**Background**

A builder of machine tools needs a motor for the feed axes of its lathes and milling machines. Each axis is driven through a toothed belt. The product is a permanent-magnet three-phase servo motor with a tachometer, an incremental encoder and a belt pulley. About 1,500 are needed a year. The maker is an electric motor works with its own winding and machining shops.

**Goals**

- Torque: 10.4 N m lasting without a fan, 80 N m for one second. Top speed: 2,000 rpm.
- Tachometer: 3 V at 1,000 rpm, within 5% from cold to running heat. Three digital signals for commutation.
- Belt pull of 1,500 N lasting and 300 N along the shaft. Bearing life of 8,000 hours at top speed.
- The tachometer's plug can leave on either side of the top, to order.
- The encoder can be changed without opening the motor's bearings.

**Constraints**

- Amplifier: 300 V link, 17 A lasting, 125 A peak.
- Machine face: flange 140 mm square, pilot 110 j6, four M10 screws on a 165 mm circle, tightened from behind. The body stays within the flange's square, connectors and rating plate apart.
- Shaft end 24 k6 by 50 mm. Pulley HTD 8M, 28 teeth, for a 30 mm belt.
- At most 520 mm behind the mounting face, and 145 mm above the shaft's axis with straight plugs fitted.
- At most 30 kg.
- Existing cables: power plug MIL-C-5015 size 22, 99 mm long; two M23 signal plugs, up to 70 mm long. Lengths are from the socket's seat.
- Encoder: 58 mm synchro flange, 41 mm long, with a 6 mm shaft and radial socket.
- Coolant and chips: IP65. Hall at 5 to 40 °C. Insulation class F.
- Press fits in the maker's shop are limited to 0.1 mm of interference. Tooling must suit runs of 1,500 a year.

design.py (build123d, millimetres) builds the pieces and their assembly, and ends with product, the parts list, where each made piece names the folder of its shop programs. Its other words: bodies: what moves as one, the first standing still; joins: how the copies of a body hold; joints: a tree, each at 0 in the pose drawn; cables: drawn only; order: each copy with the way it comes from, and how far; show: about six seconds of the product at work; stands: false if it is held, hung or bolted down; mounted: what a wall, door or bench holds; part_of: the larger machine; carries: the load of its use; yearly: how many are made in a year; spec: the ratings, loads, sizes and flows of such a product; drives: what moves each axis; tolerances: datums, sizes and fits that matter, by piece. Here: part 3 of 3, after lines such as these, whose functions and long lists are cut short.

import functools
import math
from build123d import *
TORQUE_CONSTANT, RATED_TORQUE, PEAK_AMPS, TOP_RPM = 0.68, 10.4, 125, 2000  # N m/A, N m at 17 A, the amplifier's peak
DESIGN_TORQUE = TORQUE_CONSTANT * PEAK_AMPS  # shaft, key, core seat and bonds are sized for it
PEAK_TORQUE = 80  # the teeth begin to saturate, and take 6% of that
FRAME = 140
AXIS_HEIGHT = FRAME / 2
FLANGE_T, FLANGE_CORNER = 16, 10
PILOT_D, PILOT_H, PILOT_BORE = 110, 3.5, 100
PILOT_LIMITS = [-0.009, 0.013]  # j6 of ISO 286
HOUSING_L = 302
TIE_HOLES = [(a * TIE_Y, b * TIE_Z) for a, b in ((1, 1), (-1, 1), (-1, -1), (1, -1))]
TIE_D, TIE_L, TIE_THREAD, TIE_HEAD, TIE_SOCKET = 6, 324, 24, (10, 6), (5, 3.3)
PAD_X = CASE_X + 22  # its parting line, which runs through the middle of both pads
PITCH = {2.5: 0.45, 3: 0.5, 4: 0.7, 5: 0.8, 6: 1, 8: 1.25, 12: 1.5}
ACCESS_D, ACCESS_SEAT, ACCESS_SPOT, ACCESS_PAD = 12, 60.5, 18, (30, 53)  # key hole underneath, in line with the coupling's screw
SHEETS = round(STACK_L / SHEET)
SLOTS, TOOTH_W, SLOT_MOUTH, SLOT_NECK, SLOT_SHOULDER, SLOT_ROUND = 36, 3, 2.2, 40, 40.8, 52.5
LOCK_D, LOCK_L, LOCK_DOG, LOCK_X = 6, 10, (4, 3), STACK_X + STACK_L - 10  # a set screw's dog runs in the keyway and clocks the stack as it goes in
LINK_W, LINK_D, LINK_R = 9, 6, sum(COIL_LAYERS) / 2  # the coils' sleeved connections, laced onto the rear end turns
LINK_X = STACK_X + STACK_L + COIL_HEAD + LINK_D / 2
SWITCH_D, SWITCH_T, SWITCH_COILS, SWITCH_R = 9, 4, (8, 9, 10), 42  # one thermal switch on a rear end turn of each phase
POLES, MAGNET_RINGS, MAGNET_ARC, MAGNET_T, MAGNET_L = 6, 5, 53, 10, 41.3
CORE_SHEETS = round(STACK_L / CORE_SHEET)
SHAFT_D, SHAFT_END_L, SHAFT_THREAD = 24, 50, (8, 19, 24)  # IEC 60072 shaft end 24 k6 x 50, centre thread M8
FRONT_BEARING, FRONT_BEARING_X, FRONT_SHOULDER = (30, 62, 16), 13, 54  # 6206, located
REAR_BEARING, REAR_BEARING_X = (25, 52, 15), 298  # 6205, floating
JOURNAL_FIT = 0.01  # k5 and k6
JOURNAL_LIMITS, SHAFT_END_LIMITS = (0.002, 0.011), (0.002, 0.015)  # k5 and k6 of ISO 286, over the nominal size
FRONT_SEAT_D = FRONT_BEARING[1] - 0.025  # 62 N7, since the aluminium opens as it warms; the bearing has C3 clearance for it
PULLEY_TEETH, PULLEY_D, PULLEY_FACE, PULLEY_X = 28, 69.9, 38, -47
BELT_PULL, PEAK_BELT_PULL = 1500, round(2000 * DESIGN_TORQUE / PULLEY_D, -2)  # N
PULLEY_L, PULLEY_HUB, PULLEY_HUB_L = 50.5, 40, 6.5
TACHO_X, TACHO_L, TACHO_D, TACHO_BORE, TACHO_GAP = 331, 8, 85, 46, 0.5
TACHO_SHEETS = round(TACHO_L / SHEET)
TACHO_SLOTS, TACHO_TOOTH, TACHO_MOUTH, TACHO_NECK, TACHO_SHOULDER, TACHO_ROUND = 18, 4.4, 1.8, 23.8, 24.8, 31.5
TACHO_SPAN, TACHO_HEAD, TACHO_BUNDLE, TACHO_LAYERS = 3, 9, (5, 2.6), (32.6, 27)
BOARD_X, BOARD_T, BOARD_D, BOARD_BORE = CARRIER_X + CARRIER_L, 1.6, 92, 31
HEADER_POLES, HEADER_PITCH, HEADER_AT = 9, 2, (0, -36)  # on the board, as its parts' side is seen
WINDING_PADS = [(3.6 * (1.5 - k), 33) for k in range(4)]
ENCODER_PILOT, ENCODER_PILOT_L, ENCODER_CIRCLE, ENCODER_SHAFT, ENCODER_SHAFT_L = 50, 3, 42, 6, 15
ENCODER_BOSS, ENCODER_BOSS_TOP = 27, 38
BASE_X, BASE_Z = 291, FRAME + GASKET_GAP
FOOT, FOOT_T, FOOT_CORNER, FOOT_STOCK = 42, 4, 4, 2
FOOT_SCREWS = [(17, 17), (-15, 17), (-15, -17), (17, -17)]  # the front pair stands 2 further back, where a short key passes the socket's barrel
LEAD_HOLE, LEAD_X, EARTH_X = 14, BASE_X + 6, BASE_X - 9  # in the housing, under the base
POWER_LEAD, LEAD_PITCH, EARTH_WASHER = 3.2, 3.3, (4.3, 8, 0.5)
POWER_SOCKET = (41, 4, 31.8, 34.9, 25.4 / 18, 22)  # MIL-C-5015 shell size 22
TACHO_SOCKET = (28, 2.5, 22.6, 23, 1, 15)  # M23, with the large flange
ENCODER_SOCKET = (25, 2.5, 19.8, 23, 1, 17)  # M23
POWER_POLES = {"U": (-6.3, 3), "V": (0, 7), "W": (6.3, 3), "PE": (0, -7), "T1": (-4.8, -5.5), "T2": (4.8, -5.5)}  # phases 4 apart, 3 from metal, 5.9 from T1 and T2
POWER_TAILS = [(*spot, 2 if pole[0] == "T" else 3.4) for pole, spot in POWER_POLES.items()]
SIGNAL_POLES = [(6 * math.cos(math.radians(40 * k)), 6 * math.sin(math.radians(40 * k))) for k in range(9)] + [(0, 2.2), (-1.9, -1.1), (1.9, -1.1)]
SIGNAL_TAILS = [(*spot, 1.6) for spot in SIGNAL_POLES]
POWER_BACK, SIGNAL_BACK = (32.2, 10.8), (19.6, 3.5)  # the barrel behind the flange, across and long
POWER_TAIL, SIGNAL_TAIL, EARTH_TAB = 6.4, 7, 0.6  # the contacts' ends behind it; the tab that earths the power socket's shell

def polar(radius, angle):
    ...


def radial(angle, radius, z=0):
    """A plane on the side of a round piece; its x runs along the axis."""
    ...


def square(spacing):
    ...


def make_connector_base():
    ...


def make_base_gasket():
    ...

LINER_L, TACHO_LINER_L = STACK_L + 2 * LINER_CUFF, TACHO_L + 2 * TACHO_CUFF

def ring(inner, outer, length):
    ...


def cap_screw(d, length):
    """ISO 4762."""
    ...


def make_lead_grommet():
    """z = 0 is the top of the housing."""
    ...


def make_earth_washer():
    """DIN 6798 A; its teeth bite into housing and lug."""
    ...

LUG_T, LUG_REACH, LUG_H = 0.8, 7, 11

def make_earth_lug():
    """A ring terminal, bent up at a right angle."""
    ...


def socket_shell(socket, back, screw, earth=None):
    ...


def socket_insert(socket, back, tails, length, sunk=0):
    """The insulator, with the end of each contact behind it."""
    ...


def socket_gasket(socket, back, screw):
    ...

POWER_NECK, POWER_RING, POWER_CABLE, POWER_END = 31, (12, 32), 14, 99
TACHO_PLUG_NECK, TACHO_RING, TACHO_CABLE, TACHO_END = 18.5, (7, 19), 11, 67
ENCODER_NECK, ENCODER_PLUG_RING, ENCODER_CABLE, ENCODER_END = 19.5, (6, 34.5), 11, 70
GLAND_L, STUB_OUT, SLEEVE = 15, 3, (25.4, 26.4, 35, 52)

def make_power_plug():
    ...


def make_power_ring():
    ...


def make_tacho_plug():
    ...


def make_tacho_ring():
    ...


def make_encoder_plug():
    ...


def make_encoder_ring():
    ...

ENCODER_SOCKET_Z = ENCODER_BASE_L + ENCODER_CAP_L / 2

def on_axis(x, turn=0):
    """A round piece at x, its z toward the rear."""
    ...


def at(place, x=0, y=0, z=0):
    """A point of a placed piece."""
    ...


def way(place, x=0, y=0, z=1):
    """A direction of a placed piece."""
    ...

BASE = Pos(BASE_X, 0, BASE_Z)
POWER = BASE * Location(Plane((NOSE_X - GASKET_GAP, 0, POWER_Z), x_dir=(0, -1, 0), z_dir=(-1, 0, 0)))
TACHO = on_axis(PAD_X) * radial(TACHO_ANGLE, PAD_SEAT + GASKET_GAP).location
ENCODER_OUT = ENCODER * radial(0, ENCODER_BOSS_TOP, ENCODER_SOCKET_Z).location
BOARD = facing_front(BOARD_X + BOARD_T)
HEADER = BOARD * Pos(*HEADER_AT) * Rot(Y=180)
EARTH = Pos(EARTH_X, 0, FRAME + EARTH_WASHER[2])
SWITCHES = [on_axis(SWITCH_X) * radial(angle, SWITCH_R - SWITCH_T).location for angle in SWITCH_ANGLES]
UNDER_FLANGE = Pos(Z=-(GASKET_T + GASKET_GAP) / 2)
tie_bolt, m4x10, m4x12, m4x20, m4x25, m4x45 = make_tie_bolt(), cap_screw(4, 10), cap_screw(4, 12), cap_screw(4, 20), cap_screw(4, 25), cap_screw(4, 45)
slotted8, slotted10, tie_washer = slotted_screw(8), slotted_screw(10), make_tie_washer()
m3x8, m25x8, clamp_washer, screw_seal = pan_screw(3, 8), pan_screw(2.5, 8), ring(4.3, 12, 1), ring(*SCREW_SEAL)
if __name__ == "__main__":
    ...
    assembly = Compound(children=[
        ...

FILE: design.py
        ENCODER_OUT * socket_insert(ENCODER_SOCKET, SIGNAL_BACK, SIGNAL_TAILS, 4),  # Encoder socket insert-1
        *[ENCODER_OUT * Pos(x, y, ENCODER_SOCKET[1]) * m25x8 for x, y in square(ENCODER_SOCKET[2])],  # Encoder socket screw
        ENCODER_OUT * make_encoder_plug(),  # Encoder plug-1
        ENCODER_OUT * make_encoder_ring(),  # Encoder plug ring-1
        ENCODER_OUT * Pos(Z=SLEEVE[2]) * ring(SLEEVE[0], SLEEVE[1], SLEEVE[3] - SLEEVE[2]),  # Marker sleeve-1

        TACHO * UNDER_FLANGE * socket_gasket(TACHO_SOCKET, SIGNAL_BACK, 3),  # Tacho socket gasket-1
        TACHO * socket_shell(TACHO_SOCKET, SIGNAL_BACK, 3),  # Tacho socket-1
        TACHO * socket_insert(TACHO_SOCKET, SIGNAL_BACK, SIGNAL_TAILS, SIGNAL_TAIL),  # Tacho socket insert-1
        *[TACHO * Pos(x, y, TACHO_SOCKET[1]) * slotted8 for x, y in square(TACHO_SOCKET[2])],  # Tacho socket screw with thread lock
        TACHO * make_tacho_plug(),  # Tacho plug-1
        TACHO * make_tacho_ring(),  # Tacho plug ring-1

        Pos(LEAD_X, 0, FRAME) * make_lead_grommet(),  # Lead grommet-1
        Pos(EARTH_X, 0, FRAME) * make_earth_washer(),  # Earth washer-1
        EARTH * make_earth_lug(),  # Earth lug-1
        EARTH * Pos(Z=LUG_T) * cap_screw(4, 8),  # Earth screw-1
        BASE * UNDER_FLANGE * make_base_gasket(),  # Base gasket-1
        BASE * make_connector_base(),  # Connector base-1
        *[BASE * Pos(x, y, FOOT_T) * m4x10 for x, y in FOOT_SCREWS],  # Base screw with thread lock
        POWER * UNDER_FLANGE * socket_gasket(POWER_SOCKET, POWER_BACK, 3),  # Power socket gasket-1
        POWER * socket_shell(POWER_SOCKET, POWER_BACK, 3, POWER_TAILS[3]),  # Power socket-1
        POWER * socket_insert(POWER_SOCKET, POWER_BACK, POWER_TAILS, POWER_TAIL, EARTH_TAB),  # Power socket insert-1
        *[POWER * Pos(x, y, POWER_SOCKET[1]) * slotted10 for x, y in square(POWER_SOCKET[2])],  # Power socket screw with thread lock
        POWER * make_power_plug(),  # Power plug-1
        POWER * make_power_ring(),  # Power plug ring-1
    ])


def copies(name, count):
    return [f"{name}-{k + 1}" for k in range(count)]


def made(folder, material, finish, **more):
    return {"folder": folder, "material": material, "finish": finish, **more}


def bought(name, material, finish, grams, **more):
    return {"bought": name, "material": material, "finish": finish, "grams": grams, **more}


def thread(d, start, end, male=False, pitch=None):
    return {"male": male, "d": d, "pitch": pitch or PITCH[d], "from": list(start), "to": list(end)}


def tapped(place, spots, d, depth):
    """Threads that go down from the spots of a plane."""
    return [thread(d, at(place, x, y), at(place, x, y, -depth)) for x, y in spots]


def ground_seat(d, z, limits):
    """A seat of the shaft, with its limits counted from the size as drawn."""
    return {"at": [(d + JOURNAL_FIT) / 2, 0, z], "size": [round(limit - JOURNAL_FIT, 3) for limit in limits]}


def socket_thread(socket):
    return [thread(socket[3], (0, 0, socket[5]), (0, 0, socket[1] + 3), True, socket[4])]


def ring_thread(socket, start):
    return [thread(socket[3], (0, 0, start), (0, 0, socket[5] + 2), False, socket[4])]


def lead(d, finish, *points):
    """A lead on the frame, through (point, direction) pairs."""
    return {"d": d, "finish": finish, "through": [["frame", list(point), list(ahead)] for point, ahead in points]}


def machine_cable(d, finish, plug, end, out):
    """The machine's cable, from inside its plug to just past the gland."""
    return lead(d, finish, (at(plug, z=end - GLAND_L), way(plug)), (at(plug, z=end + out), way(plug)))


def chain(names, how):
    return [[a, b, how] for a, b in zip(names, names[1:])]


def put(names, side=None, travel=None, **more):
    step = {"put": [names] if isinstance(names, str) else names, **more}
    return {**step, "from": side, "travel": travel} if side else step


def stacked(names):
    return [put(names[0]), *[put(name, REAR, 5) for name in names[1:]]]


FRONT, REAR, UP, DOWN = [-1, 0, 0], [1, 0, 0], [0, 0, 1], [0, 0, -1]
STATOR_STACK, ROTOR_STACK, TACHO_STACK = copies("Stator lamination", SHEETS), copies("Rotor lamination", CORE_SHEETS), copies("Tacho lamination", TACHO_SHEETS)
LINERS, WEDGES, COILS, TACHO_COILS = copies("Slot liner", SLOTS), copies("Slot wedge", SLOTS), copies("Stator coil", SLOTS // 2), copies("Tacho coil", TACHO_SLOTS // 2)
FRONT_TAPES, REAR_TAPES, TACHO_LINERS = copies("Front phase tape", SLOTS // 2), copies("Rear phase tape", SLOTS // 2), copies("Tacho liner", TACHO_SLOTS)
THERMAL_SWITCHES = copies("Thermal switch", len(SWITCH_COILS))
MAGNETS, BASE_SCREWS = copies("Rotor magnet", POLES * MAGNET_RINGS), copies("Base screw with thread lock", 4)
ENCODER_UNIT = ["Encoder flange-1", "Encoder shaft-1", "Encoder board-1", "Encoder cap-1", "Encoder socket-1", "Encoder socket insert-1"]
ENCODER_NAME = "optical incremental encoder 58 mm, synchro flange, 2,500 lines, 5 V 0.15 A, radial M23 socket"
POWER_NAME = "flange socket MIL-C-5015 size 22, 4 + 2 crimp contacts of sizes 8 and 16, earth contact joined to the shell, conductive olive plating, 500 V 41 A"
POWER_PLUG = "cable plug MIL-C-5015 size 22, 4 + 2 poles, 500 V 41 A, with gland"
TACHO_NAME, TACHO_PLUG = "flange socket M23, flange 28, 12 poles, 150 V 7 A", "cable plug M23, 12 poles, 150 V 7 A, knurled ring, with gland"
PULLEY_NAME = "timing pulley HTD 8M, 28 teeth, 30 mm belt, steel, two flanges, bore 24 H7, keyway"
TAPE_NAME = "aramid insulating tape 0.15 mm, class F"
ENCODER_PLUG = "cable plug M23, 12 poles, 150 V 7 A, with gland"
BLACK = "black paint"


def power_tail(pole):
    return at(POWER, *POWER_POLES[pole], -POWER_BACK[1] - POWER_TAIL)


def power_lead(pole, start, ahead=UP):
    """From a point under the base up to a contact of the power socket."""
    tail = power_tail(pole)
    bend = min(start[0] - tail[0], 12)
    return (start, ahead), ([start[0], start[1], tail[2] - bend], UP), (tail, FRONT)


def phase_start(y):
    return [LEAD_X + 1.5, y, AXIS_HEIGHT + LINK_R + 2]


def switch_lead(pole, switch, side):
    """From a thermal switch round the back of the links, through the grommet behind the phases, then forward outside them."""
    start, x, behind, tail = at(switch, SWITCH_D / 2, 0, SWITCH_T / 2), LINK_X + LINK_D / 2 + 2, [LEAD_X + 4.2, 1.4 * side], power_tail(pole)
    return ((start, REAR), ([x - 5, *start[1:]], REAR), ([x, 4 * side, AXIS_HEIGHT + LINK_R], UP),
            ([*behind, FRAME - 10], UP), ([*behind, BASE_Z + 3], UP), ([LEAD_X + 3, 6.3 * side, BASE_Z + 16], UP), ([LEAD_X - 8, 6.3 * side, tail[2]], FRONT), (tail, FRONT))


def switch_link(first, second):
    """The thermal switches lie in series."""
    return (at(first, 0, -SWITCH_D / 2, SWITCH_T / 2), way(first, 0, -1, 0)), (at(second, 0, SWITCH_D / 2, SWITCH_T / 2), way(second, 0, -1, 0))


def harness_wire(k):
    """From the board's plug, in a loop that lets the tachometer be timed, to a cup of the socket."""
    pin = at(HEADER, HEADER_PITCH * (k - (HEADER_POLES - 1) / 2), 0, 8)
    loop, high = 30 + 1.3 * k, PAD_X + 14
    cup, inward = at(TACHO, *SIGNAL_POLES[k], -SIGNAL_BACK[1] - SIGNAL_TAIL), at(TACHO, *SIGNAL_POLES[k], -SIGNAL_BACK[1] - SIGNAL_TAIL - 4)
    sweep = [(at(on_axis(high, a), loop), way(on_axis(high, a), 0, 1, 0)) for a in (-45, 0)]
    return (pin, REAR), *sweep, (at(on_axis(high - 3, 38), loop), way(on_axis(0, 38), 0, 1, -0.4)), (inward, way(TACHO)), (cup, way(TACHO))


def tacho_lead(k):
    """From the tachometer's end turns straight into the board."""
    pad = at(BOARD, *WINDING_PADS[k], BOARD_T)
    return ([TACHO_X + TACHO_L + TACHO_HEAD - 3, pad[1], pad[2]], REAR), (pad, REAR)


product = {
    "name": "AC servo motor with tachometer and encoder",
    "yearly": 1500,
    "pieces": {
        "Flange shield": made("flange_shield", "aluminium A356", BLACK, threads=tapped(Pos(Z=FLANGE_T), TIE_HOLES, 6, FLANGE_T)),

        "Housing": made("housing", "aluminium 6063-T6", BLACK),
        "Rear shield": made("rear_shield", "aluminium A356", BLACK),
        "Tie bolt": made("tie_bolt", "steel C45", "blackened steel", threads=[thread(TIE_D, (0, 0, -TIE_L), (0, 0, TIE_THREAD - TIE_L), True)]),
        "Rating plate": made("rating_plate", "aluminium 5052-H32", "aluminium"),
        "Stator lamination": made("stator_lamination", "electrical steel M400-50A", "steel"),
        # Liners and wedges are springy film: they are pinched shut to go in, and open against the slot.
        "Slot liner": made("slot_liner", "PPSU", "white plastic", flexible=True),
        "Slot wedge": made("slot_wedge", "PPSU", "white plastic", flexible=True),
        "Tacho liner": made("tacho_liner", "PPSU", "white plastic", flexible=True),
        "Shaft": made("shaft", "steel C45", "bright steel"),
        "Rotor lamination": made("rotor_lamination", "steel DC01", "steel"),
        "Rotor end plate": made("rotor_end_plate", "aluminium 6061-T6", "aluminium"),
        "End washer": made("end_washer", "free-cutting steel 11SMnPb30", "zinc steel"),
        "Tacho hub": made("tacho_hub", "free-cutting steel 11SMnPb30", "zinc steel"),
        "Tacho carrier": made("tacho_carrier", "aluminium 6061-T6", "aluminium"),
        "Tacho lamination": made("tacho_lamination", "electrical steel M400-50A", "steel"),
        "Hall board": made("hall_board", "FR4", "green"),
        "Tacho housing": made("tacho_housing", "aluminium A356", BLACK),
        "Rear cover": made("rear_cover", "aluminium A356", BLACK),
        "Encoder adapter": made("encoder_adapter", "aluminium 6061-T6", "aluminium"),
        "Connector base": made("connector_base", "aluminium A356", BLACK),
        "Base gasket": made("base_gasket", "rubber NBR", "black rubber"),

        "Stator coil": bought("enamelled copper wire 0.95 mm, class F, 4 in hand, 11 turns", "copper", "copper", 163),
        "Coil links": bought("sleeved copper wire 4 mm2, class F, with lacing tape", "copper", "#d8c48a plastic", 45),
        "Front phase tape": bought(TAPE_NAME, "aramid paper", "#e8e0c8 plastic", 0.4),
        "Rear phase tape": bought(TAPE_NAME, "aramid paper", "#e8e0c8 plastic", 0.4),
        "Thermal switch": bought("thermal switch 140 C, opens when hot, 250 V 2.5 A, insulated for 4 kV", "PBT-GF30", "blue plastic", 1),
        "Stator stop ring": bought("snap ring for a bore of 125, Seeger SB 125, 2.5 x 4, groove 127.3", "spring steel", "blackened spring steel", 29),
        "Pulley": bought(PULLEY_NAME, "steel C45", "blackened steel", 1000),
        "Pulley rim": bought(PULLEY_NAME, "mild steel S235", "blackened steel", 23),
        "Magnet dowel": {"bought": "ISO2338 2x8"},
        "Stack dowel": {"bought": "ISO2338 2x16"},
        "Tie bolt washer": bought("spring lock washer M6, DIN 7980, square section, 6.1 x 9.9 x 1.6", "spring steel", "blackened spring steel", 0.6),
        "Rotor magnet": bought("hard ferrite arc magnet, La-Co grade FB12H, Br 0.45 T, HcJ 430 kA/m, 76 x 56 x 41.3, 53 degrees, ground", "ferrite", "dark grey", 62),  # glued on unmagnetised; the bandaged rotor is magnetised
        "Rotor bandage": bought("glass banding tape with epoxy, three layers", "glass fibre epoxy", "#d9d2a6 plastic", 29),  # the tape is bought, then wound, cured and skimmed here
        "Tacho coil": bought("enamelled copper wire 0.35 mm, class F, 48 turns", "copper", "copper", 3.2),
        "Tacho magnet ring": bought("bonded SmCo ring magnet 45 x 37 x 10, Br 0.65 T, six poles on its rim, index notch", "bonded samarium cobalt", "dark grey", 36),  # its field holds as the motor warms
        "Position magnet": bought("hard ferrite Y30 ring magnet 44 x 31 x 4, six poles on its face, index notch", "ferrite", "dark grey", 15),
        "Front bearing outer ring": bought("ball bearing 6206-2RS C3, 30 x 62 x 16", "bearing steel 100Cr6", "bright steel", 140),
        "Front bearing inner ring": bought("ball bearing 6206-2RS C3, 30 x 62 x 16", "bearing steel 100Cr6", "bright steel", 60),
        "Rear bearing outer ring": bought("ball bearing 6205-2RS, 25 x 52 x 15", "bearing steel 100Cr6", "bright steel", 90),
        "Rear bearing inner ring": bought("ball bearing 6205-2RS, 25 x 52 x 15", "bearing steel 100Cr6", "bright steel", 39),
        "Shim ring": bought("shim ring 50 x 62 x 1, steel, DIN 988", "steel strip, cold rolled", "steel", 8.3),
        "Bore circlip": bought("bore circlip DIN 472 62 x 2, groove 65 x 2.15", "spring steel", "blackened spring steel", 12),
        "Front shaft circlip": bought("shaft circlip DIN 471 30 x 1.5, groove 28.6 x 1.6", "spring steel", "blackened spring steel", 3.2),
        "Rear shaft circlip": bought("shaft circlip DIN 471 25 x 1.2, groove 23.9 x 1.3", "spring steel", "blackened spring steel", 1.8),
        "Wave washer": bought("wave spring washer for bearing 6205, 51.6 x 43.5 x 0.6, 3.8 free, 100 N at 2.4", "spring steel", "bright steel", 2.9, flexible=True),
        "Shaft seal": bought("rotary shaft seal 30 x 62 x 7, type A, FKM", "rubber FKM", "black rubber", 28),
        "Housing O-ring": {"bought": "ORING 122x2"},
        "Tacho housing O-ring": {"bought": "ORING 119x2"},
        "Bearing O-ring": {"bought": "ORING 52x2"},
        "Adapter O-ring": {"bought": "ORING 57x2"},
        "Encoder O-ring": {"bought": "ORING 50x1.5"},
        "Parallel key": bought("parallel key DIN6885 A 8 x 7 x 40, steel C45", "steel C45", "bright steel", 16.8),
        "Grooved pin": bought("grooved pin 2 x 4, round head, steel, ISO 8746", "mild steel", "zinc steel", 0.15),
        "Shaft screw with thread lock": {"bought": "ISO10642 M8x20"},
        "Hub set screw with thread lock": {"bought": "ISO4026 M5x6"},
        "Stator set screw with thread lock": bought("set screw M6 x 10, dog point, hexagon socket 3, ISO 4028", "alloy steel 45H", "blackened steel", 1.3,
                                                    threads=[thread(LOCK_D, (0, 0, 0), (0, 0, LOCK_DOG[1] - LOCK_L), True)]),
        "Clamp washer": bought("large or penny washer ISO7093 M4, 12 x 1, zinc steel", "mild steel", "zinc steel", 0.8),
        "Clamp screw with thread lock": {"bought": "ISO4762 M4x12"},
        "Board screw with thread lock": {"bought": "ISO7045 M3x8"},
        "Tacho housing screw": {"bought": "ISO4762 M4x25"},
        "Cover screw": {"bought": "ISO4762 M4x45", "finish": "blackened steel"},
        "Adapter screw": {"bought": "ISO4762 M4x12"},
        "Encoder screw": {"bought": "ISO4762 M4x20"},
        "Encoder socket screw": {"bought": "ISO7045 M2.5x8"},
        "Tacho socket screw with thread lock": bought("slotted cheese head screw M3 x 8, ISO 1207", "steel 8.8", "blackened steel", 0.7, threads=[thread(3, (0, 0, 0), (0, 0, -8), True)]),
        "Power socket screw with thread lock": bought("slotted cheese head screw M3 x 10, ISO 1207", "steel 8.8", "blackened steel", 0.8, threads=[thread(3, (0, 0, 0), (0, 0, -10), True)]),
        "Base screw with thread lock": {"bought": "ISO4762 M4x10", "finish": "blackened steel"},
        "Lead grommet": bought("grommet for a hole of 14 in a wall of 8, bore 11, silicone", "silicone", "#a4432c rubber", 0.9),
        "Earth washer": bought("serrated lock washer DIN 6798 A 4.3, 8 x 0.5, zinc spring steel", "spring steel", "zinc steel", 0.14),
        "Earth screw": {"bought": "ISO4762 M4x8"},
        "Earth lug": bought("crimp ring terminal M4, right angle, 4 mm2", "copper, tinned", "tin", 1),
        "Access plug": bought("screw plug DIN908 M12x1.5, steel, hexagon socket 6", "mild steel S235", "zinc steel", 13.4, threads=[thread(ACCESS_D, (0, 0, -2.25), (0, 0, -12), True)]),
        "Plug sealing ring": bought("flat sealing ring DIN 7603 12 x 16 x 1.5, copper, for M12", "copper, annealed", "copper", 1.1),
        "Screw sealing ring": bought("flat sealing ring DIN 7603 4 x 8 x 1, copper, for M4", "copper, annealed", "copper", 0.3),
        "Board header": bought("JST PH header B9B-PH-K, 9 poles, 2 A", "PA6", "white plastic", 0.5),
        "Harness plug": bought("JST PH plug PHR-9, 9 poles, 2 A", "PA6", "white plastic", 0.5),
        "Bellows coupling": bought("metal bellows coupling 25 x 28, clamp hubs 10 and 6, 1.5 N m", "stainless steel 304", "stainless steel", 28),
        "Encoder flange": bought(ENCODER_NAME, "aluminium", "aluminium", 130, threads=tapped(Pos(Z=-ENCODER_PILOT_L) * Rot(X=180), [polar(ENCODER_CIRCLE / 2, a) for a in (0, 120, 240)], 4, 10)),
        "Encoder shaft": bought(ENCODER_NAME, "stainless steel 304", "stainless steel", 14),
        "Encoder board": bought(ENCODER_NAME, "FR4", "green plastic", 8),
        "Encoder cap": bought(ENCODER_NAME, "aluminium", "aluminium", 50, threads=tapped(radial(0, ENCODER_BOSS_TOP, ENCODER_SOCKET_Z).location, square(ENCODER_SOCKET[2]), 2.5, 7.5)),
        "Encoder socket": bought(ENCODER_NAME, "brass", "nickel", 26, threads=socket_thread(ENCODER_SOCKET)),
        "Encoder socket insert": bought(ENCODER_NAME, "PBT-GF30 V0", "black plastic", 5),
        "Encoder plug": bought(ENCODER_PLUG, "brass", "nickel", 75),
        "Encoder plug ring": bought(ENCODER_PLUG, "brass", "nickel", 28, threads=ring_thread(ENCODER_SOCKET, ENCODER_PLUG_RING[0])),
        "Marker sleeve": bought("heat-shrink marker sleeve 32 x 16", "polyolefin", "#2a8f8c plastic", 1),
        "Tacho socket": bought(TACHO_NAME, "aluminium", BLACK, 12, threads=socket_thread(TACHO_SOCKET)),
        "Tacho socket insert": bought(TACHO_NAME, "PBT-GF30 V0", "black plastic", 5),
        "Tacho socket gasket": bought("flange gasket for socket M23, flange 28, NBR, 1 mm", "rubber NBR", "black rubber", 0.7),
        "Tacho plug": bought(TACHO_PLUG, "brass", "nickel", 65),
        "Tacho plug ring": bought(TACHO_PLUG, "brass", "nickel", 24, threads=ring_thread(TACHO_SOCKET, TACHO_RING[0])),
        "Power socket": bought(POWER_NAME, "aluminium", "#3a3832 paint", 30, threads=socket_thread(POWER_SOCKET)),
        "Power socket insert": bought(POWER_NAME, "PBT-GF30 V0", "black plastic", 18),
        "Power socket gasket": bought("flange gasket for socket size 22, NBR, 1 mm", "rubber NBR", "black rubber", 1.2),
        "Power plug": bought(POWER_PLUG, "brass", "nickel", 190),
        "Power plug ring": bought(POWER_PLUG, "brass", "nickel", 60, threads=ring_thread(POWER_SOCKET, POWER_RING[0])),
    },
    "bodies": {
        "frame": ["Flange shield-1"],
        "rotor": ["Shaft-1", *ROTOR_STACK, *copies("Rotor end plate", 2), *MAGNETS, "Rotor bandage-1", "Front bearing inner ring-1", "Rear bearing inner ring-1", "Front shaft circlip-1",
                  "Rear shaft circlip-1", "Parallel key-1", "Pulley-1", *copies("Pulley rim", 2), "End washer-1", "Shaft screw with thread lock-1", "Tacho hub-1",
                  "Hub set screw with thread lock-1", "Magnet dowel-1", "Tacho magnet ring-1", "Position magnet-1", "Bellows coupling-1", "Encoder shaft-1"],
    },
    "joints": [{"name": "shaft", "type": "hinge", "on": "frame", "moves": "rotor", "at": [0, 0, AXIS_HEIGHT], "axis": REAR}],
    "drives": [{"joint": "shaft", "by": ["Stator coil-1", "Rotor magnet-1"], "rated": RATED_TORQUE, "peak": PEAK_TORQUE, "speed": 6 * TOP_RPM, "brake": False}],
    "joins": [
        *chain(STATOR_STACK, "weld"),  # six TIG seams in the notches, laid once the whole stack is pressed
        *[[name, "Housing-1", "glue"] for name in STATOR_STACK], ["Stator stop ring-1", "Housing-1", "snap"],  # class H epoxy, set hot; it fills the keyway round the dog too
        *[[liner, STATOR_STACK[-1], "glue"] for liner in LINERS],  # impregnating resin bonds liners, coils and wedges to all the sheets
        *[[name, LINERS[2 * k], "glue"] for k, name in enumerate(COILS)],
        *[[wedge, liner, "glue"] for wedge, liner in zip(WEDGES, LINERS)],
        *[[tape, name, "glue"] for tapes in (FRONT_TAPES, REAR_TAPES) for tape, name in zip(tapes, COILS)],
        ["Coil links-1", REAR_TAPES[0], "glue"], *[[name, REAR_TAPES[k], "glue"] for name, k in zip(THERMAL_SWITCHES, SWITCH_COILS)],  # laced on before the resin
        *[[name, "Shaft-1", "press"] for name in ROTOR_STACK + copies("Rotor end plate", 2)],  # on the knurl
        *[[name, ROTOR_STACK[round((k // POLES + 0.5) * CORE_SHEETS / MAGNET_RINGS)], "glue"] for k, name in enumerate(MAGNETS)],  # to all sheets under it
        *[["Rotor bandage-1", name, "glue"] for name in [MAGNETS[0], *copies("Rotor end plate", 2)]],  # it is cured onto every magnet
        ["Front bearing inner ring-1", "Shaft-1", "press"], ["Rear bearing inner ring-1", "Shaft-1", "press"], ["Shaft seal-1", "Flange shield-1", "press"],
        ["Front bearing outer ring-1", "Flange shield-1", "press"],  # it goes into the shield at 100 C; shoulder, shim and circlip locate it
        ["Bearing O-ring-1", "Rear shield-1", "press"], ["Rear bearing outer ring-1", "Bearing O-ring-1", "press"],  # the O-ring only drags on the ring, which slides along the axis
        ["Bore circlip-1", "Flange shield-1", "snap"], ["Front shaft circlip-1", "Shaft-1", "snap"], ["Rear shaft circlip-1", "Shaft-1", "snap"],
        *[[name, "Housing-1", "press"] for name in copies("Grooved pin", 2)],
        ["Tacho magnet ring-1", "Tacho hub-1", "glue"], ["Position magnet-1", "Tacho hub-1", "glue"],
        ["Magnet dowel-1", "Tacho hub-1", "press"], ["Stack dowel-1", "Tacho carrier-1", "press"],
        *chain(TACHO_STACK, "weld"), *[[name, "Tacho carrier-1", "glue"] for name in TACHO_STACK],  # three seams in the notches, laid before the stack is wound
        *[[name, TACHO_STACK[0], "glue"] for name in TACHO_LINERS], *[[name, TACHO_LINERS[2 * k], "glue"] for k, name in enumerate(TACHO_COILS)],  # varnish, to all sheets
        ["Board header-1", "Hall board-1", "solder"], ["Harness plug-1", "Board header-1", "press"],  # the plug holds by its contacts and a detent, and pulls off
        ["Bellows coupling-1", "Shaft-1", "clamp"], ["Bellows coupling-1", "Encoder shaft-1", "clamp"],
        ["Marker sleeve-1", "Encoder plug-1", "press"],  # shrunk on by heat
    ],
    # The amplifier stands in the machine's cabinet, with the fuses, the current limit and the stop button's contactor; the motor holds only the thermal switches.
    # Phases U, V, W: from its 300 V link, 17 A lasting and 125 A peak for up to 1 s; power plug and socket (41 A lasting), ETFE leads of 4 mm2, crimped into its contacts.
    # One second of the peak warms the winding by 12 C, the leads by 6 C and the contacts by less; it takes 80 V beside the 142 V that the winding gives at 2,000 rpm.
    # Earth: the power socket's earth contact, by its tab to the socket's shell and the plug, and by a lead to the lug on the housing; the base is screwed to the housing, metal on metal.
    # Thermal switches: three in series, 24 V 10 mA from the amplifier's monitor input, power socket.
    # Hall board: 15 V 50 mA from the amplifier; its three Hall signals and the tachometer's three phases and star point go back by the tacho socket, the phases into 10 kilohms or more.
    # Encoder: 5 V 0.15 A from the control, with tracks A, B and zero, by its own socket. There is no brake and no fan.
    "cables": [  # the leads in the connector base have 40 mm more, so that their contacts are crimped outside and clicked into the socket
        *[lead(POWER_LEAD, colour, *power_lead(pole, phase_start(y))) for pole, y, colour in (("U", LEAD_PITCH, "red plastic"), ("V", 0, "blue plastic"), ("W", -LEAD_PITCH, "black plastic"))],
        lead(POWER_LEAD, "#9bc22b plastic", *power_lead("PE", at(EARTH, LUG_REACH, 0, LUG_H))),
        *[lead(1.2, "white plastic", *switch_lead(pole, switch, side)) for pole, switch, side in (("T1", SWITCHES[0], 1), ("T2", SWITCHES[-1], -1))],
        *[lead(1.2, "white plastic", *switch_link(*pair)) for pair in zip(SWITCHES, SWITCHES[1:])],
        *[lead(1.1, f"{colour} plastic", *harness_wire(k)) for k, colour in enumerate(("red", "black", "yellow", "green", "blue", "white", "brown", "grey", "orange"))],
        *[lead(0.8, f"{colour} plastic", *tacho_lead(k)) for k, colour in enumerate(("white", "brown", "grey", "orange"))],
        machine_cable(POWER_CABLE, "#e8781e rubber", POWER, POWER_END, STUB_OUT),  # these three belong to the machine, and run on to its cabinet
        machine_cable(TACHO_CABLE, "#e8781e rubber", TACHO, TACHO_END, STUB_OUT / 2),
        machine_cable(ENCODER_CABLE, "#5d9a32 rubber", ENCODER_OUT, ENCODER_END, STUB_OUT / 2),
    ],
    "order": [
        {"group": "stator", "steps": [
            *stacked(STATOR_STACK), put(LINERS, REAR, LINER_L),
            put(WEDGES, FRONT, LINER_L), *[put(name, in_place="wound") for name in COILS],  # a machine draws wedges and coils in together
            *[put(name, in_place="wound") for name in FRONT_TAPES + REAR_TAPES],
            *[put(name, way(place, z=-1), 10) for name, place in zip(THERMAL_SWITCHES, SWITCHES)], put("Coil links-1", in_place="tied")]},
        {"group": "rotor", "steps": [
            put("Shaft-1"), *[put(name, REAR, HOUSING_L + SHAFT_END_L + 10) for name in ["Rotor end plate-1", *ROTOR_STACK, "Rotor end plate-2"]],  # the sheets are pressed on as one stack, on their rod
            *[put(name, [0, *polar(1, 360 * k / POLES)], 15) for k, name in enumerate(MAGNETS)], put("Rotor bandage-1", in_place="wound"),
            put(["Rear bearing outer ring-1", "Rear bearing inner ring-1"], REAR, 110), put("Rear shaft circlip-1", REAR, 95)]},
        {"group": "flange", "steps": [
            put("Flange shield-1"), put(["Front bearing outer ring-1", "Front bearing inner ring-1"], FRONT, 40), put("Shim ring-1", FRONT, 25), put("Bore circlip-1", FRONT, 25),
            put("Housing O-ring-1", REAR, 20), put("@rotor", REAR, 90), put("Front shaft circlip-1", FRONT, 70), put("Shaft seal-1", FRONT, 65)]},
        {"group": "housing", "steps": [put("Housing-1"), put("Stator stop ring-1", FRONT, 45), put("Stator set screw with thread lock-1", DOWN, 10)]},
        put("@stator"), put("@housing", FRONT, HOUSING_L),  # hot and with epoxy, up to its stop ring

        put("Lead grommet-1", UP, 15), put("Earth washer-1", UP, 10), put("Earth lug-1", UP, 15), put("Earth screw-1", UP, 25),  # the leads are fed up from the open rear end
        put("Base gasket-1", UP, 20), put("Connector base-1", UP, 30), put([BASE_SCREWS[0], BASE_SCREWS[3]], UP, 65),
        put(BASE_SCREWS[1], path=[[0, 0, 10.3], [0, 15, 0]]), put(BASE_SCREWS[2], path=[[0, 0, 10.3], [0, -15, 0]]),  # under the closed roof, with an angled key
        put("Power socket gasket-1", FRONT, 10), put(["Power socket-1", "Power socket insert-1"], FRONT, 25), put(copies("Power socket screw with thread lock", 4), FRONT, 35),

        put("@flange", FRONT, 390),
        {"group": "rear shield", "steps": [put("Rear shield-1"), put("Wave washer-1", FRONT, 30), put("Bearing O-ring-1", FRONT, 20), put("Housing O-ring-2", FRONT, 30), put("Tacho housing O-ring-1", REAR, 15)]},
        put("@rear shield", REAR, 110), put(copies("Tie bolt washer", 4), REAR, 25), put(copies("Tie bolt", 4), REAR, 330),

        {"group": "tacho rotor", "steps": [put("Tacho hub-1"), put("Magnet dowel-1", REAR, 25), put("Tacho magnet ring-1", FRONT, 20), put("Position magnet-1", REAR, 25)]},
        put("@tacho rotor", REAR, 80), put("Hub set screw with thread lock-1", UP, 15),
        {"group": "tacho stack", "steps": [*stacked(TACHO_STACK), put(TACHO_LINERS, REAR, TACHO_LINER_L), *[put(name, in_place="wound") for name in TACHO_COILS]]},
        {"group": "board", "steps": [put("Hall board-1"), put("Board header-1", REAR, 10)]},
        {"group": "tacho stator", "steps": [put("Tacho carrier-1"), put("Stack dowel-1", REAR, 20), put("@tacho stack", FRONT, 25), put("@board", REAR, 10), put(copies("Board screw with thread lock", 3), REAR, 15)]},
        put("@tacho stator", REAR, 85), put(copies("Clamp washer", 4), REAR, 20), put(copies("Clamp screw with thread lock", 4), REAR, 25),
        put("Tacho housing-1", REAR, 70), put(copies("Tacho housing screw", 4), REAR, 55),
        put("Tacho socket gasket-1", way(TACHO), 10), put(["Tacho socket-1", "Tacho socket insert-1"], way(TACHO), 20), put(copies("Tacho socket screw with thread lock", 4), way(TACHO), 25),
        put("Harness plug-1", REAR, 35),
        {"group": "cover", "steps": [put("Rear cover-1"), put("Tacho housing O-ring-2", FRONT, 15)]},
        put("@cover", REAR, 35), put(copies("Screw sealing ring", 4), REAR, 15), put(copies("Cover screw", 4), REAR, 60),
        {"group": "encoder", "steps": [
            put(ENCODER_UNIT), put(copies("Encoder socket screw", 4), way(ENCODER_OUT), 25), put("Bellows coupling-1", FRONT, 15), put("Encoder O-ring-1", FRONT, 40),
            put("Encoder adapter-1", FRONT, 40), put(copies("Encoder screw", 3), FRONT, 40), put("Adapter O-ring-1", FRONT, 30)]},
        put("@encoder", REAR, 40), put(copies("Adapter screw", 4), REAR, 60),  # the coupling's front screw is set to look down; the encoder's seal keeps it so
        put("Plug sealing ring-1", DOWN, 5), put("Access plug-1", DOWN, 15),

        put("Rating plate-1", UP, 10), put(copies("Grooved pin", 2), UP, 10),
        put("Parallel key-1", UP, 15), put(["Pulley-1", *copies("Pulley rim", 2)], FRONT, 55), put("End washer-1", FRONT, 10), put("Shaft screw with thread lock-1", FRONT, 25),
        put(["Power plug-1", "Power plug ring-1"], FRONT, 20),
        put(["Tacho plug-1", "Tacho plug ring-1"], way(TACHO), 20),
        put(["Encoder plug-1", "Encoder plug ring-1"], way(ENCODER_OUT), 20), put("Marker sleeve-1", way(ENCODER_OUT), 45),
    ],
    "show": [{"move": {"shaft": 720}, "seconds": 2}, {"move": {"shaft": 810}, "seconds": 0.7}, {"move": {"shaft": 900}, "seconds": 0.7}, {"move": {"shaft": 0}, "seconds": 2.6}],
    "carries": [{"on": ["Pulley-1"], "newtons": BELT_PULL, "way": [0, -1, 0]}],
    "tolerances": {
        "Flange shield": {"features": [{"at": [FRONT_SEAT_D / 2, 0, FRONT_BEARING_X + FRONT_BEARING[2] / 2], "size": "JS7"},
                                       {"at": [PILOT_D / 2, 0, -PILOT_H / 2], "size": PILOT_LIMITS}]},
        "Shaft": {"features": [ground_seat(FRONT_BEARING[0], FRONT_BEARING_X + FRONT_BEARING[2] / 2, JOURNAL_LIMITS),
                               ground_seat(REAR_BEARING[0], REAR_BEARING_X + REAR_BEARING[2] / 2, JOURNAL_LIMITS),
                               ground_seat(SHAFT_D, -SHAFT_END_L / 2, SHAFT_END_LIMITS)]},
    },
    "stands": False,
    "mounted": ["Flange shield-1"],
    "part_of": "feed axis of a machine tool",
    # The mass is an estimate: about 23 kg for the bare motor, and 1.5 kg for pulley, encoder and plugs.
    "spec": {"grams": 24500, "volts": 300, "watts": 2400, "ip": 65, "rpm": TOP_RPM, "mates": [["Flange shield-1", "PCD 165"]],
             "loads": [{"joint": "shaft", "newton_metres": DESIGN_TORQUE}, {"on": "Pulley-1", "newtons": PEAK_BELT_PULL, "way": [0, -1, 0], "at": [PULLEY_X + PULLEY_FACE / 2, 0, AXIS_HEIGHT]},
                       {"on": "Pulley-1", "newtons": 300, "way": REAR, "at": [-PULLEY_L, 0, AXIS_HEIGHT]}]},
}
